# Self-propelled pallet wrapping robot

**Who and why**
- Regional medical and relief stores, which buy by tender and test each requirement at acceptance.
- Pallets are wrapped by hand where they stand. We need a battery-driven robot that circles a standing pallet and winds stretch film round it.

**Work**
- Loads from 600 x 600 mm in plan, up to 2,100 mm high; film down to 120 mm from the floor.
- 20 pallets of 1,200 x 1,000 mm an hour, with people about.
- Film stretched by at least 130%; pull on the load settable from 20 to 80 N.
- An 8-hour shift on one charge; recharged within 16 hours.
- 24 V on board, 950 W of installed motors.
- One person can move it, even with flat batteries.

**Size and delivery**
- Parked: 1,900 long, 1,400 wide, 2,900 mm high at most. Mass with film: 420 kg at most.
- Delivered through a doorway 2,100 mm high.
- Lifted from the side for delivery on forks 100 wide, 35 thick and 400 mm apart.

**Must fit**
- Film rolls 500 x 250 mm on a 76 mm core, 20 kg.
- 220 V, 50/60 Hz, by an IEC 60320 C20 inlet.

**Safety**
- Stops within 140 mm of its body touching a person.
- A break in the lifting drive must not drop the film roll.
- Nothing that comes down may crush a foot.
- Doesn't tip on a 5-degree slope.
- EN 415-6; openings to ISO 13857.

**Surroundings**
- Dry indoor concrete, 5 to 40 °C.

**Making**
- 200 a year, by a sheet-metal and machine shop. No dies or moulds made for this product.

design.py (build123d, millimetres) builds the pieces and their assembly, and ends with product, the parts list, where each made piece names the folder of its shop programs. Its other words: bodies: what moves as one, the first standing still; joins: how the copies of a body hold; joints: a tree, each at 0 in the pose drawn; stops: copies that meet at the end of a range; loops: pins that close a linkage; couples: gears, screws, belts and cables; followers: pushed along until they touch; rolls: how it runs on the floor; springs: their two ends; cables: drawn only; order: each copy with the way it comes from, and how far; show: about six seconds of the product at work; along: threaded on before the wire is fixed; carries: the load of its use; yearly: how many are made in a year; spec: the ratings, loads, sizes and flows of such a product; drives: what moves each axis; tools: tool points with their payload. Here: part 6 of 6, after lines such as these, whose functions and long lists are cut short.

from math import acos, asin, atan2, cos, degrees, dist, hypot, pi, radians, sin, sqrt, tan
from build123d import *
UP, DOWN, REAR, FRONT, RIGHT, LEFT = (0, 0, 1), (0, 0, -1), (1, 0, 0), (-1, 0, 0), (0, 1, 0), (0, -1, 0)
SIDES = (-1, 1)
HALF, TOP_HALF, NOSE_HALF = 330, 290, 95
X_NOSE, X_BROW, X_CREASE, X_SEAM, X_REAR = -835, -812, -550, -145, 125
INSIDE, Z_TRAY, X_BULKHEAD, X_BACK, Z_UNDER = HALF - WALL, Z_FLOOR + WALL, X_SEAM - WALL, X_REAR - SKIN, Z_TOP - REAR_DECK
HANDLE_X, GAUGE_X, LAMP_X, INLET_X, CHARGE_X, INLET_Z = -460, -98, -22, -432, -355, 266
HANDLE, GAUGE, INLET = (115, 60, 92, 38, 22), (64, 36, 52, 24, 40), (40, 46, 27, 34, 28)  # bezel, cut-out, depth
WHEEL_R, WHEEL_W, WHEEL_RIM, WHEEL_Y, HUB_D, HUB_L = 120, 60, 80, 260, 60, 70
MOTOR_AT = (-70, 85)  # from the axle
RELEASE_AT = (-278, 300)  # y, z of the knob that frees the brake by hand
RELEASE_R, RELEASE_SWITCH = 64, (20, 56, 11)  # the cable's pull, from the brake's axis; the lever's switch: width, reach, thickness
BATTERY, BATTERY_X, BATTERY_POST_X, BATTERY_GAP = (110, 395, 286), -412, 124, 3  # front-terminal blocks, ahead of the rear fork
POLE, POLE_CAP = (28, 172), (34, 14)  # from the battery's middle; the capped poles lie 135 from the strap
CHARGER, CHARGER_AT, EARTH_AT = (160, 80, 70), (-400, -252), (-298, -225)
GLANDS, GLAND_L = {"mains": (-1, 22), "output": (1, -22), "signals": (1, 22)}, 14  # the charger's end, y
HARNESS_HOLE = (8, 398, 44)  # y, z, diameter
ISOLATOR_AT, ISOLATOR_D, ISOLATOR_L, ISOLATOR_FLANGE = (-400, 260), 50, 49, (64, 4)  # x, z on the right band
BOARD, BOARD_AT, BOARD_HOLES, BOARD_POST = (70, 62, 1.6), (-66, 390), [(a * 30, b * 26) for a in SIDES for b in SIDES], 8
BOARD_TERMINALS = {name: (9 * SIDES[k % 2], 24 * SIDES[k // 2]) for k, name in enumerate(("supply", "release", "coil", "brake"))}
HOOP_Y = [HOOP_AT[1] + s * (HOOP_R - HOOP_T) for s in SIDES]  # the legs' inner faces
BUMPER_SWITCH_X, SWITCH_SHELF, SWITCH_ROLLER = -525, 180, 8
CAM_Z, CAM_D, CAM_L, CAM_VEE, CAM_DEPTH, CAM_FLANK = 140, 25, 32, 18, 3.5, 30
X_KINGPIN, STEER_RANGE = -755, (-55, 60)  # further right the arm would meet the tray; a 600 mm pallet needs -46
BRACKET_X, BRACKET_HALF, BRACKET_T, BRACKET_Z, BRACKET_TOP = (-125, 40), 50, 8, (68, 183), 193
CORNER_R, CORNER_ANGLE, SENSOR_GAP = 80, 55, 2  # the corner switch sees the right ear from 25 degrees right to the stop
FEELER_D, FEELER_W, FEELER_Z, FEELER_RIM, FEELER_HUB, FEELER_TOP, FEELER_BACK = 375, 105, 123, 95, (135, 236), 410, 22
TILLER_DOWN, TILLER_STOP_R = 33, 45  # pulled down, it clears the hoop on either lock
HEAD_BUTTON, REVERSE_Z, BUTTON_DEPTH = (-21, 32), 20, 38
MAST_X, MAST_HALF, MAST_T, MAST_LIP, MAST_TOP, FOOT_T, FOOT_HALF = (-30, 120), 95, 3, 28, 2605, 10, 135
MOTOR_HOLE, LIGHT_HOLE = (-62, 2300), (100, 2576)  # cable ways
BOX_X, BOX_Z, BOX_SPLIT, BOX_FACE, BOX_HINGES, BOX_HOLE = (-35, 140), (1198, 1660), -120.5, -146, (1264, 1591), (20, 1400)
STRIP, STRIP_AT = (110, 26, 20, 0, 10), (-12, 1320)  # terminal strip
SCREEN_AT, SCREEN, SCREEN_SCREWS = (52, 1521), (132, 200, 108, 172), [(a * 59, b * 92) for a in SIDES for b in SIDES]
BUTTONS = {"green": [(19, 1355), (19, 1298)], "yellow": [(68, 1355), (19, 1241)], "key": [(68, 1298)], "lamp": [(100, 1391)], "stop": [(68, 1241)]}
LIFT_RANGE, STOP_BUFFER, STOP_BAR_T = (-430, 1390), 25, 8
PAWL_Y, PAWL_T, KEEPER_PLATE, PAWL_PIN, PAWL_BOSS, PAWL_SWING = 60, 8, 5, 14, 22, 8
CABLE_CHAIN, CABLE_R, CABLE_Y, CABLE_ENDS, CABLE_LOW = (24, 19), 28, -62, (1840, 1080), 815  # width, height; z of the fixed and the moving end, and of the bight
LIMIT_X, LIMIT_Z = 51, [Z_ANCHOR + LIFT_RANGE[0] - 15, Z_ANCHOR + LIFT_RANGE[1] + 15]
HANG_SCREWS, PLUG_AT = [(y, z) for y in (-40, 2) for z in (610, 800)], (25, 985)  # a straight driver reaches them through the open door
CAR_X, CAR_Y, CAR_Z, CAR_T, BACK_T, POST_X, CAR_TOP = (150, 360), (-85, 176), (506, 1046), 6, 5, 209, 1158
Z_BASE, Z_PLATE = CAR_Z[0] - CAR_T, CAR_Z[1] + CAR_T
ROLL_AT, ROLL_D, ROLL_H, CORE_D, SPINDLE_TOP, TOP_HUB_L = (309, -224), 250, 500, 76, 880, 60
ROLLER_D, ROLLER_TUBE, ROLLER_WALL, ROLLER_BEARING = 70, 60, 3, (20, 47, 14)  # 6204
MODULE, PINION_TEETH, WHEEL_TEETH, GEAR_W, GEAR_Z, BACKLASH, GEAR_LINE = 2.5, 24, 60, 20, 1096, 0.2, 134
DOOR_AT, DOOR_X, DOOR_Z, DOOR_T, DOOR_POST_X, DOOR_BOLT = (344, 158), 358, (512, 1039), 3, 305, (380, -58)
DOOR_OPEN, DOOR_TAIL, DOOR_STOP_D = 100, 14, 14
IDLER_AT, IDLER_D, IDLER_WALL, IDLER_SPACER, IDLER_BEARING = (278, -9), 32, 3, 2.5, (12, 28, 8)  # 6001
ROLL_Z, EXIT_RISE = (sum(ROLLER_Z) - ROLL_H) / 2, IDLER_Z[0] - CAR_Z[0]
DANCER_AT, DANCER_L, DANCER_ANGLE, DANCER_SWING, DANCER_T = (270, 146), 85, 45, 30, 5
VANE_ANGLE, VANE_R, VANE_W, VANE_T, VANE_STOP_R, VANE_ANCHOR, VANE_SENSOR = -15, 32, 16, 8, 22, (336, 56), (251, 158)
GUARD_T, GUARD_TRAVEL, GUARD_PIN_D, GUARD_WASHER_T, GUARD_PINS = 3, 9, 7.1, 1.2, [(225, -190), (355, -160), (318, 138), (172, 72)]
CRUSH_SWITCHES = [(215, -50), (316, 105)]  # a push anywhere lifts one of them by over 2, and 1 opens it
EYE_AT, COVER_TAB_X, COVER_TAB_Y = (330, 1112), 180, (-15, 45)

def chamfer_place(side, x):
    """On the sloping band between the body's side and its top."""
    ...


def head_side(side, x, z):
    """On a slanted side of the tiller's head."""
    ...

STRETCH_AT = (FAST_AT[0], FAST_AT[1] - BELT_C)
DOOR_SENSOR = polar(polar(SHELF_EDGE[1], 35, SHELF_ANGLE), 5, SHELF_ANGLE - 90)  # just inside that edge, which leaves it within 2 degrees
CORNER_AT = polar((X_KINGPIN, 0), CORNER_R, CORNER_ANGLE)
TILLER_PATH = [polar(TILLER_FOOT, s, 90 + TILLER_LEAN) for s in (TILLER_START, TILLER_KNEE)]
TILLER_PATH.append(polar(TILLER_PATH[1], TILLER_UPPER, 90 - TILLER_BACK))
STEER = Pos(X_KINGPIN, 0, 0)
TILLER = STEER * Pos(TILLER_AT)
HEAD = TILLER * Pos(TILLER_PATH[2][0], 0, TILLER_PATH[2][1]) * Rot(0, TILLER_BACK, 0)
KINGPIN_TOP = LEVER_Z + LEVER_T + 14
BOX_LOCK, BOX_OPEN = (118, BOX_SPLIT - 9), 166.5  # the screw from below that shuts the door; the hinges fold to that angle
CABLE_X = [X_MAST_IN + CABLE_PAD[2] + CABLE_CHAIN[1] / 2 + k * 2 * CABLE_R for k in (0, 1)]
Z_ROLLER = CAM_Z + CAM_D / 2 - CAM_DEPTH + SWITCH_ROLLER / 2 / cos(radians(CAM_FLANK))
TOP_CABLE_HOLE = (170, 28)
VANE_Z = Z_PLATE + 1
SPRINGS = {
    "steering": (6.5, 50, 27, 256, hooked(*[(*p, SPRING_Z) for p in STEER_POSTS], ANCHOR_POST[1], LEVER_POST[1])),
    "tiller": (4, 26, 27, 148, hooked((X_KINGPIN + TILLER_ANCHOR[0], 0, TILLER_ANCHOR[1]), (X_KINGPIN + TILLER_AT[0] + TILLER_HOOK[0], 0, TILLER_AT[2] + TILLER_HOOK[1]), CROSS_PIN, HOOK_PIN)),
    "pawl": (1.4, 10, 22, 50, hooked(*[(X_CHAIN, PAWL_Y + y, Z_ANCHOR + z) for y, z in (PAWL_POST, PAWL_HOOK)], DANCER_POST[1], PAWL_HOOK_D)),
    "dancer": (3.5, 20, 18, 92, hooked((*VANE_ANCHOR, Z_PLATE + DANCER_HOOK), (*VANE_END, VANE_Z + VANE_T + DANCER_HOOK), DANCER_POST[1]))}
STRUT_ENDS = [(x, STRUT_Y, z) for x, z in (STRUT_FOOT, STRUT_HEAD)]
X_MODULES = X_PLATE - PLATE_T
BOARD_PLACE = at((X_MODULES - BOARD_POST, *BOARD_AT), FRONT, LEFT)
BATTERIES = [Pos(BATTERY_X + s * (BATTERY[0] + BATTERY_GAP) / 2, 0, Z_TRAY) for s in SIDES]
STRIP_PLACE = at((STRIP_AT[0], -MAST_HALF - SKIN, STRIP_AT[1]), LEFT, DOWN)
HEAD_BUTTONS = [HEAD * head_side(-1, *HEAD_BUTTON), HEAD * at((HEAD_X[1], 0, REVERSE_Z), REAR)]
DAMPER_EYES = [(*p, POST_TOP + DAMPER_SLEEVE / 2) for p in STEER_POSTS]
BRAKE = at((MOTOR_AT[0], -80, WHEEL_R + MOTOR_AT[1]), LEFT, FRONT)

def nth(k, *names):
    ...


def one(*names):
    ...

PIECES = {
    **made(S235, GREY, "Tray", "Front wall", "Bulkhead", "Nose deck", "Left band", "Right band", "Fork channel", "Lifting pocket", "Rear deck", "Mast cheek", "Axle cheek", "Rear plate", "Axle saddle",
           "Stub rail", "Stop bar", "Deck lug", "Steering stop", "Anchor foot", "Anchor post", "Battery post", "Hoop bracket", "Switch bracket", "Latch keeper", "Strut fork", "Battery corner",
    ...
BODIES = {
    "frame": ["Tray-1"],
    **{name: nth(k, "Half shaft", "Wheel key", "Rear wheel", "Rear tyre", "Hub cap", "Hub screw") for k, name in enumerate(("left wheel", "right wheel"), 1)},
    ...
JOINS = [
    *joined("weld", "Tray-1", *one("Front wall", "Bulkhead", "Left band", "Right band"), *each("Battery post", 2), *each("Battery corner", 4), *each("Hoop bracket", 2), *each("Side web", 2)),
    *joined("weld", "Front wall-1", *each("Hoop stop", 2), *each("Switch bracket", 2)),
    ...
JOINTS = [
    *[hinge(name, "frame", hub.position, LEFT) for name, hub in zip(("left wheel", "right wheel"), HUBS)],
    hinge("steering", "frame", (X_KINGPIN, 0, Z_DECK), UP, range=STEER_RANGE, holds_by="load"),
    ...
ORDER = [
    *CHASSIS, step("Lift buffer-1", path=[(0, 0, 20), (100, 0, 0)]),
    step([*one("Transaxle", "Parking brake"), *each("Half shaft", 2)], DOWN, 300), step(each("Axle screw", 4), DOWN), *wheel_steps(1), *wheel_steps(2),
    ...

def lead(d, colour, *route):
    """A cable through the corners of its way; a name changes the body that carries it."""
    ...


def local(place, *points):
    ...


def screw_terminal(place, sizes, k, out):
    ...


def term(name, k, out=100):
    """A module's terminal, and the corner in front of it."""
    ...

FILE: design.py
def board(name, out=80):
    return local(BOARD_PLACE, (*BOARD_TERMINALS[name], BOARD[2]), (*BOARD_TERMINALS[name], out))


def charger(name, dy=0):
    """One of its glands, and the corner in front of it."""
    end, y = GLANDS[name]
    return local(Pos(*CHARGER_AT, Z_TRAY), *[(end * (CHARGER[0] / 2 + GLAND_L + out), y + dy, CHARGER[2] / 2) for out in (0, 18)])


def from_charger(name, dy, z):
    """Up between the batteries and the lifting pocket."""
    gland, corner = charger(name, dy)
    return [gland, corner, (*corner[:2], z)]


def harness(y, z, out=100, x=-100):
    """Through the plate and the bulkhead."""
    return [(u, HARNESS_HOLE[0] + y, HARNESS_HOLE[1] + z) for u in (X_MODULES - out, x)]


def riser(x, y, top):
    """Up inside the mast, after a loop that pays out when the mast is folded. It is tied to the wall on adhesive mounts"""
    return [(x - 45, y, SLACK_Z), (x, y, SLACK_Z), (x, y, top)]


def pole(k, side, z):
    cap = (BATTERIES[k] * Pos(side * POLE[0], POLE[1], BATTERY[2] + POLE_CAP[1])).position
    return [tuple(cap), (cap.X, cap.Y, z)]


def stud(x, z, out):
    """One of the isolator's four studs, and the corner in front of it."""
    return [(ISOLATOR_AT[0] + 12 * x, y, ISOLATOR_AT[1] + 12 * z) for y in (HALF - ISOLATOR_L, HALF - ISOLATOR_L - out)]


def bight(dy, rise):
    """Through the cable chain, from so far above its fixed end to as far above its moving end."""
    (fixed, moving), y = CABLE_X, CABLE_Y + dy
    return [(fixed, y, CABLE_ENDS[0] + rise), (fixed, y, CABLE_LOW), "lift", (moving, y, CABLE_LOW), (moving, y, CABLE_ENDS[1] + rise)]


def link(d, colour, a, b):
    return lead(d, colour, *a, *b[::-1])


def door_lead(k, *end):
    """From the terminal strip down the hinge's side, in a loop that lets the door open."""
    start, out = screw_terminal(STRIP_PLACE, STRIP, k, 28)
    return lead(4, "grey", start, out, (BOX_X[0] + 10, *out[1:]), (BOX_X[0] + 10, out[1], BOX_Z[0] + 36), "control door", (BOX_X[0] + 20, DOOR_WAY, BOX_Z[0] + 12), *end)


def panel_lead(k, x, z):
    """Up beside or between the columns of buttons."""
    run = COLUMN_WAYS[x > SCREEN_AT[0]]
    return door_lead(k, (run, DOOR_WAY, BOX_Z[0] + 12), (run, DOOR_WAY, z), (x - 10, BOX_FACE + 20, z))


DOOR_WAY, COLUMN_WAYS = BOX_FACE + 12, (-4, 44)
SLACK_Z, OVER_BATTERIES = 300, 360
PLUG_IN, TILLER_AXIS = (CAR_X[0] + 34, *PLUG_AT), [(x, 0, z) for x, z in TILLER_PATH]
GAUGE_WAY = [(-40, -275, 350), (-40, -200, 330), (-128, -120, 262), (-128, -60, 262)]


def carriage_lead(dy, *end):
    """From the plug up through the top plate, and over the gears."""
    x, y = TOP_CABLE_HOLE
    return lead(4, "black", "lift", PLUG_IN, (205, 34 + dy, PLUG_AT[1]), (200, 34 + dy, 1018), (x, y + dy, 1018), (x, y + dy, 1142), *end)


# Supply rails
#   Mains 220 V, 2 A: a sheathed cable from the potted inlet to the sealed, fused charger, and an earth wire to the chassis.
#   The charger gives the batteries 12 A through a 15 A fuse, and tells the PLC not to drive.
#   Battery 24 V, 110 Ah: both poles through the lockable isolator, then the 63 A fuse and the contactor; 16 mm2.
#   From there the travel driver by 10 mm2, the lift driver through 25 A and the stretch driver through 15 A. Minus on the terminal rail.
#   Control 24 V, 3 A: through 5 A to the converter, which the key switch turns on; it feeds safety relay, PLC, touch panel, lamps and sensors.
#   The battery gauge lies across the converter's input, behind that 5 A fuse, and so reads the batteries' own voltage.
# Drives
#   Travel motor, 21 A, 60 A peak: travel driver, 2 x 4 mm2, which ramps at 0.5 m/s2; its Hall sensors on the same driver.
#   Its brake, 0.6 A: relay board, which frees it only while the travel driver drives. The knob at the rear frees it by hand, with or without power;
#   the switch on its lever then holds the stop circuit open, so the robot can be pushed but not driven.
#   Lift motor, 18 A, 35 A peak, and its brake: lift driver, 2 x 2.5 + 2 x 0.5 mm2; its encoder and both limit switches on the PLC.
#   Stretch motor, 10 A, 25 A peak: stretch driver, through the cable chain and the carriage plug: PLC, likewise.
#   Yaw sensor: PLC, which zeroes it at rest and counts a lap for each 360 degrees, whatever the pallet's shape. From the turn for each metre run
#   it knows the steering's angle, and stops after a whole turn beyond 51 degrees right: the load is lost, as the smallest pallet needs only 46.
#   The PLC holds 38 m/min: with 9 mm to trip, 70 ms and the 3 m/s2 that the tyres give, it stops in 120 of the 123 between hoop and tiller.
#   In a turn the hoop's front outruns the axle. So that it still stops in 120, the PLC then holds 33 m/min at 25 degrees, 25 at 46, 21 at the right stop and 19 at the left one.
#   Only for an area closed to people, and by password, it allows up to 68.
#   Corner switch: PLC. So that the robot can't tip, it then holds 55 m/min while that switch is on or the carriage is above half height, and 45 when both are so.
#   Forward and panel buttons: PLC; reverse button: safety relay, which tells the PLC. The tiller's drive at 30 m/min, and only with the carriage down.
# Stop circuit
#   Stop button, both bumper switches, door switch, both crush switches and the brake lever's switch: safety relay, two channels each. It takes away the drivers' enable,
#   and the relay board's supply, which drops the contactor and shuts the brakes; a crush switch stops travel and lowering, and leaves lifting.
#   While only the bumper is pressed, holding the reverse button gives back the relay board's supply and the reverse enable alone, at 10 m/min.
#   It starts again only when the reset button is let go and the contactor's mirror contact has closed.
CABLES = [
    lead(7, "black", (INLET_X - 5, INLET[4] - HALF, INLET_Z), (INLET_X - 5, -265, INLET_Z), (-520, -235, 190), (-520, *charger("mains")[0][1:]), charger("mains")[0]),
    lead(3, "green", (INLET_X + 6, INLET[4] - HALF, INLET_Z), (INLET_X + 6, -270, INLET_Z), (-330, -245, 150), (EARTH_AT[0] + 45, EARTH_AT[1], 130),
         *[(EARTH_AT[0] + dx, EARTH_AT[1], Z_TRAY + 3.25) for dx in (45, 19)]),
    lead(4, "black", *from_charger("signals", -3, 200), (CHARGE_X, -270, INLET_Z), (CHARGE_X, 30 - HALF, INLET_Z)),
    lead(4, "grey", *from_charger("signals", 3, 340), *term("PLC", 11, 110)[::-1]),
    lead(4, "red", *from_charger("output", -3, OVER_BATTERIES), *term("Fuse box", 1, 120)[::-1]),
    lead(4, "black", *from_charger("output", 3, 323), *term("Terminal rail", 4, 90)[::-1]),
    lead(8, "black", *pole(0, 1, 370), *pole(1, -1, 370)[::-1]),
    lead(8, "red", *pole(1, 1, 387), (*stud(1, 1, 30)[1][:2], 387), *stud(1, 1, 30)[::-1]),
    lead(8, "red", *stud(1, -1, 50), (-300, 231, 290), (-290, 215, 387), *term("Fuse holder", 0)[::-1]),
    lead(8, "black", *pole(0, -1, 387), (*stud(-1, 1, 30)[1][:2], 387), *stud(-1, 1, 30)[::-1]),
    lead(8, "black", *stud(-1, -1, 62), (*stud(-1, -1, 62)[1][:2], 392), (-412, 90, 392), (-330, -198, OVER_BATTERIES), *term("Terminal rail", 0)[::-1]),
    link(8, "red", term("Fuse holder", 1), term("Contactor", 0)), link(6, "red", term("Contactor", 1, 90), term("Travel driver", 0, 90)),
    *[link(d, "red", term(source, 1, out), term("Fuse box", 2 * k, out))
      for k, (source, d, out) in enumerate((("Fuse holder", 4, 70), ("Fuse holder", 4, 62), ("Contactor", 5, 80), ("Contactor", 4, 72)))],
    link(2.5, "red", term("Fuse box", 3, 56), term("Converter", 3, 56)), link(2.5, "black", term("Terminal rail", 4, 64), term("Converter", 2, 64)),
    link(5, "red", term("Fuse box", 5, 98), term("Lift driver", 0, 98)), link(4, "red", term("Fuse box", 7, 106), term("Stretch driver", 0, 106)),
    *[cable for k, (name, d) in enumerate((("Travel driver", 6), ("Lift driver", 5), ("Stretch driver", 4)))
      for cable in (link(d, "black", term("Terminal rail", k + 1, 70 + 8 * k), term(name, 1, 70 + 8 * k)), link(4, "grey", term("PLC", k, 115 + 5 * k), term(name, 7, 115 + 5 * k)))],
    link(4, "grey", term("Converter", 0, 84), term("Safety relay", 0, 84)), link(4, "grey", term("Converter", 1, 84), term("PLC", 15, 84)),
    *[link(4, "grey", term("Safety relay", k, 92), end) for k, end in enumerate((board("supply", 84), term("Travel driver", 6, 92), term("Lift driver", 6, 92), term("Stretch driver", 6, 92),
                                                                                 term("Contactor", 2, 92), term("PLC", 14, 92)), 6)],
    link(4, "grey", board("coil", 68), term("Contactor", 3, 76)), link(4, "grey", board("release", 96), term("Travel driver", 4, 104)),
    link(4, "grey", term("Yaw sensor", 1, 78), term("PLC", 17, 78)),
    lead(5, "black", (X_REAR - 32, *RELEASE_AT), (10, *RELEASE_AT), (-10, -180, RELEASE_AT[1]), *local(BRAKE, (0, RELEASE_R, 100), (0, RELEASE_R, 18))),  # Bowden cable

    *[lead(5, "black", (BUMPER_SWITCH_X, y - s * CAM_VEE, Z_ROLLER + 62), (BUMPER_SWITCH_X, y - s * CAM_VEE, OVER_BATTERIES - 10), (-400, s * 100, OVER_BATTERIES - 10), *term("Safety relay", k, 115)[::-1])
      for y, s, k in zip(HOOP_Y, SIDES, (1, 2))],
    lead(4, "black", (*CORNER_AT, BRACKET_TOP + SENSOR_GAP + 45), (*CORNER_AT, 268), (-545, CORNER_AT[1], 268), (-545, CORNER_AT[1], OVER_BATTERIES), *term("PLC", 16, 140)[::-1]),
    lead(9, "black", *term("Travel driver", 3, 110), *harness(9, -9, 110, MOTOR_AT[0]), (MOTOR_AT[0], 17, WHEEL_R + MOTOR_AT[1] + 50)),
    lead(4, "grey", *term("Travel driver", 5), *harness(1, -16), (-95, -40, 330), (MOTOR_AT[0], -60, 300), (MOTOR_AT[0], -60, WHEEL_R + MOTOR_AT[1] + 50)),
    lead(4, "black", *board("brake"), *harness(-6, -15, 88, -125), (-125, -70, 300), (-136, -100, WHEEL_R + MOTOR_AT[1]), (MOTOR_AT[0] - 44, -100, WHEEL_R + MOTOR_AT[1])),
    *[lead(4, "black", *local(chamfer_place(-1, x), (0, 0, -depth), (0, 0, -depth - 14)), *GAUGE_WAY, *harness(-12, dz, 100, -128)[::-1], *end[::-1])
      for x, depth, dz, end in ((GAUGE_X, GAUGE[4], -10, term("Converter", 3)), (LAMP_X, 30, -5, term("PLC", 4)))],
    lead(8, "black", *term("Lift driver", 3, 110), *harness(-10, 3, 110, -80), *riser(-8, -84, MOTOR_HOLE[1] - 60), (20, MOTOR_HOLE[0] - 4, MOTOR_HOLE[1] + 3), (-92, MOTOR_HOLE[0], MOTOR_HOLE[1] + 3), (-92, -2, MOTOR_HOLE[1] + 3)),
    lead(4, "grey", *term("PLC", 5), *harness(-10, 11, 100, -70), *riser(2, -86, MOTOR_HOLE[1] - 40), (5, MOTOR_HOLE[0], MOTOR_HOLE[1] - 6), (-92, MOTOR_HOLE[0], MOTOR_HOLE[1] - 6),
         (-92, -30, MOTOR_HOLE[1] - 30), (-92, -4, MOTOR_HOLE[1] - 30)),
    lead(4, "black", *term("PLC", 6), *harness(-3, 16, 100, -70), *riser(33, -87, LIGHT_HOLE[1]), (LIGHT_HOLE[0], -72, LIGHT_HOLE[1]), (LIGHT_HOLE[0], -MAST_HALF, LIGHT_HOLE[1])),
    *[lead(4, "black", *term("PLC", 7 + k), *harness(14, 3 + 5 * k, 100, -70), *way, (LIMIT_X, 84, z - 16))
      for k, (z, way) in enumerate(zip(LIMIT_Z, (riser(LIMIT_X, 84, 0)[:2], [*riser(36.5, 86, 660), (LIMIT_X, 84, 740)])))],
    *[lead(d, "grey", *start, *harness(y, z, 104, -70), *riser(BOX_HOLE[0] + dx, -79, BOX_HOLE[1] + dz), (BOX_HOLE[0] + dx, -126, BOX_HOLE[1] + dz), (STRIP_AT[0], -126, BOX_HOLE[1] + dz),
           *screw_terminal(STRIP_PLACE, STRIP, k, 29)[::-1])
      for d, start, y, z, dx, dz, k in ((7, term("PLC", 9), 3, 11, 0, 0, 2), (4, term("Safety relay", 3), 9, 14, 7, 0, 9), (4, term("Safety relay", 4), 8, 5, -7, 0, 8), (4, term("Converter", 4), -2, 5, 0, 7, 4))],
    door_lead(0, (COLUMN_WAYS[1], DOOR_WAY, BOX_Z[0] + 12), (COLUMN_WAYS[1], DOOR_WAY, SCREEN_AT[1] - (SCREEN[3] - 1) / 2)),
    *[panel_lead(k, *place) for k, place in zip((1, 6, 3, 8, 4, 0, 9), sum(BUTTONS.values(), []))],
    {**lead(CABLE_CHAIN[1], "black", *bight(0, 0)), "finish": "black plastic"},  # the cable chain's links
    *[lead(d, colour, *start, *harness(dy, -2, 110, -80), *riser(46 + dy, -84, 2020 + dy), (CABLE_X[0], -80, 2020 + dy), *bight(dy, 95 - dy),
           (CABLE_X[1] + 4, -20 - dy, CABLE_ENDS[1] + 95 - dy), (CABLE_X[1] + 4, -20 - dy, PLUG_AT[1] + dy), (CABLE_X[1] + 30, PLUG_AT[0], PLUG_AT[1] + dy), (CAR_X[0] - 26, PLUG_AT[0], PLUG_AT[1] + dy))
      for d, dy, colour, start in ((6, -5, "black", term("Stretch driver", 3, 110)), (5, 0.5, "grey", term("PLC", 10)), (5, 5.5, "yellow", term("Safety relay", 5, 110)))],
    lead(6, "black", "lift", PLUG_IN, (215, 42, PLUG_AT[1]), (STRETCH_AT[0], 50, 850), (STRETCH_AT[0], STRETCH_AT[1] + 40, 850)),
    carriage_lead(-4, (*DOOR_SENSOR, 1142), (*DOOR_SENSOR, DOOR_Z[1] + 47)), carriage_lead(0, (*VANE_SENSOR, 1142), (*VANE_SENSOR, VANE_Z + VANE_T + 47)),
    carriage_lead(4, (EYE_AT[0], 120, 1142), (EYE_AT[0], 145, EYE_AT[1]), (EYE_AT[0], CAR_Y[1], EYE_AT[1])),
    *[lead(4, "black", "lift", PLUG_IN, (200, y, PLUG_AT[1]), (170, y, 900), *way, (*switch, 575), (*switch, Z_BASE + 52))
      for y, way, switch in zip((40, 45), ([(170, 40, 590), (180, -50, 575)], [(170, 45, 511), (200, 46, 511), (272, 115, 511), (294, 112, 511), (294, 112, 575)]), CRUSH_SWITCHES)],
    *[lead(3, "black", "tiller", *start, *local(HEAD, (0, s * 2, 4), (0, s * 2, -40)), *local(TILLER * Pos(0, s * 2, 0), TILLER_AXIS[1], (-30, 0, 16), (-18, 4, -20), (14, 8, -20)),
           "steering", *local(TILLER * Pos(0, s * 2, 0), (40, 10, 8), (90, 24, 14)), *local(STEER * Pos(0, s * 2, 0), (-30, 24, 158), (0, 0, 158), (0, 0, KINGPIN_TOP + 10)),
           "frame", (X_KINGPIN - 20, -60 + s * 2, KINGPIN_TOP + 10), (X_KINGPIN + 50, -90 + s * 2, 275), *[(-545, -90 + s * 2, z) for z in (275, OVER_BATTERIES)], *term("PLC" if s > 0 else "Safety relay", 12, 140)[::-1])
      for s, start in ((1, local(HEAD * head_side(-1, HEAD_BUTTON[0], HEAD_BUTTON[1] - 10), (0, 0, 6 - BUTTON_DEPTH))), (-1, local(HEAD_BUTTONS[1], (0, 0, -BUTTON_DEPTH), (0, 0, -BUTTON_DEPTH - 12))))],
    lead(4, "yellow", *term("Safety relay", 13, 108), *harness(-3, -9, 108, -118), (-118, -45, 310), *local(BRAKE, (68, -80, 6), (68, 50, 6), (RELEASE_SWITCH[0] / 2, 50, 6))),  # the release lever's switch
]


def wrapping(run, seconds, **moves):
    """The robot has run so far, and has laid as much stretched film."""
    turn, unstretched = lambda length, d: round(degrees(2 * length / d)), run * PINION_TEETH / WHEEL_TEETH
    wheels = {"feeler": turn(run, FEELER_D), "fast roller": turn(run, ROLLER_D), "dancer roller": turn(run, IDLER_D), "exit roller": turn(run, IDLER_D),
              "entry roller": turn(unstretched, IDLER_D), "film roll": turn(unstretched, ROLL_D)}
    return {"move": {"roll": run, **wheels, **moves}, "seconds": seconds, "steady": True}


product = {
    "name": "Self-propelled pallet wrapping robot",
    "yearly": 200,
    "pieces": PIECES,
    "bodies": BODIES,
    "joins": JOINS,
    "joints": JOINTS,
    "stops": [{"joint": joint, "at": value, "between": between} for joint, value, between in (
        ("steering", STEER_RANGE[0], one("Steering top", "Steering stop")), ("steering", STEER_RANGE[1], ["Steering top-1", "Steering stop-2"]),
        ("tiller", 0, one("Tiller tube", "Tiller buffer")), ("tiller", TILLER_DOWN, one("Tiller plate", "Cross pin")), ("hood", 0, one("Hood", "Left band")),
        ("lift", LIFT_RANGE[0], one("Stop pad", "Lift buffer")), ("lift", LIFT_RANGE[1], nth(2, "Stop pad", "Lift buffer")),
        ("control door", 0, one("Control door", "Control box")), ("control door", BOX_OPEN, ["Hinge screw-5", "Hinge screw-9"]),
        ("dancer", 0, one("Dancer vane", "Dancer stop")), ("dancer", DANCER_SWING, ["Dancer vane-1", "Dancer stop-2"]),
        ("door", 0, ["Threading door-1", "Door stop-2"]), ("door", DOOR_OPEN, one("Threading door", "Door stop")),
        ("pawl", 0, one("Pawl", "Pawl post")), ("pawl", PAWL_SWING, one("Pawl", "Catch rack")),
        ("crush guard", 0, one("Guard washer", "Carriage base")), ("crush guard", GUARD_TRAVEL, one("Crush guard", "Carriage base")))],
    "followers": [{"joint": f"crush plunger {k}", "between": [f"Crush plunger-{k}", "Crush guard-1"], "toward": -1} for k in (1, 2)],
    "loops": [{"between": ["strut rod", "hood"], "at": STRUT_ENDS[1], "axis": RIGHT}, {"between": ["damper rod", "steering"], "at": DAMPER_EYES[1], "axis": UP}],
    "couples": [
        {"follows": "lift sprocket", "drive": "lift", "between": one("Anchor pin", "Drive sprocket"), "belt": "Chain-1"},
        {"follows": "idler sprocket", "drive": "lift", "between": one("Anchor pin", "Idler sprocket"), "belt": "Chain-1"},
        {"follows": "stretch motor", "drive": "fast roller", "between": one("Motor pulley", "Roller pulley"), "belt": "Belt-1"},
        {"follows": "slow roller", "drive": "fast roller", "ratio": -PINION_TEETH / WHEEL_TEETH, "between": one("Gear wheel", "Pinion")}],
    "springs": [{"copy": f"{name.capitalize()} spring-1", "from": [fixed, SPRINGS[name][4][0]], "to": [name, SPRINGS[name][4][1]]}
                for name, fixed in (("steering", "frame"), ("tiller", "steering"), ("dancer", "lift"), ("pawl", "lift"))],
    # One motor turns both wheels through the differential; it is listed as half its torque at each
    "drives": [
        {"joint": "left wheel", "by": one("Transaxle", "Half shaft"), "rated": 18, "peak": 50, "speed": 540, "brake": True},
        {"joint": "right wheel", "by": ["Transaxle-1", "Half shaft-2"], "rated": 18, "peak": 50, "speed": 540, "brake": True},
        {"joint": "lift", "by": one("Lift gearmotor", "Lift shaft"), "rated": 1000, "peak": 1800, "speed": 90, "brake": True},
        {"joint": "fast roller", "by": one("Stretch motor", "Stretch shaft"), "rated": 4.3, "peak": 10, "speed": 2250}],
    "tools": [{"on": "Spindle-1", "at": (*ROLL_AT, ROLL_Z + ROLL_H / 2), "payload_kg": 20}],
    "rolls": {"along": FRONT, "wheels": [["left wheel", "Rear tyre-1"], ["right wheel", "Rear tyre-2"], ["left front wheel", "Front tyre-1"], ["right front wheel", "Front tyre-2"]]},
    "carries": [{"on": ["Lower hub-1"], "newtons": 200}],
    "cables": CABLES,
    "order": ORDER,
    "show": [
        {"move": {"lift": LIFT_RANGE[0], "tiller": TILLER_DOWN}, "seconds": 1},
        wrapping(500, 1, tiller=0, dancer=15), wrapping(1200, 1.5, lift=500, steering=-45, dancer=25),
        wrapping(1900, 1.5, lift=LIFT_RANGE[1], steering=-20, dancer=10), wrapping(2600, 1.5, lift=0, steering=0, dancer=0)],
    "spec": {"size": [None, None, MAST_TOP], "grams": 365000, "volts": 24, "watts": 950, "run_hours": 8},
}
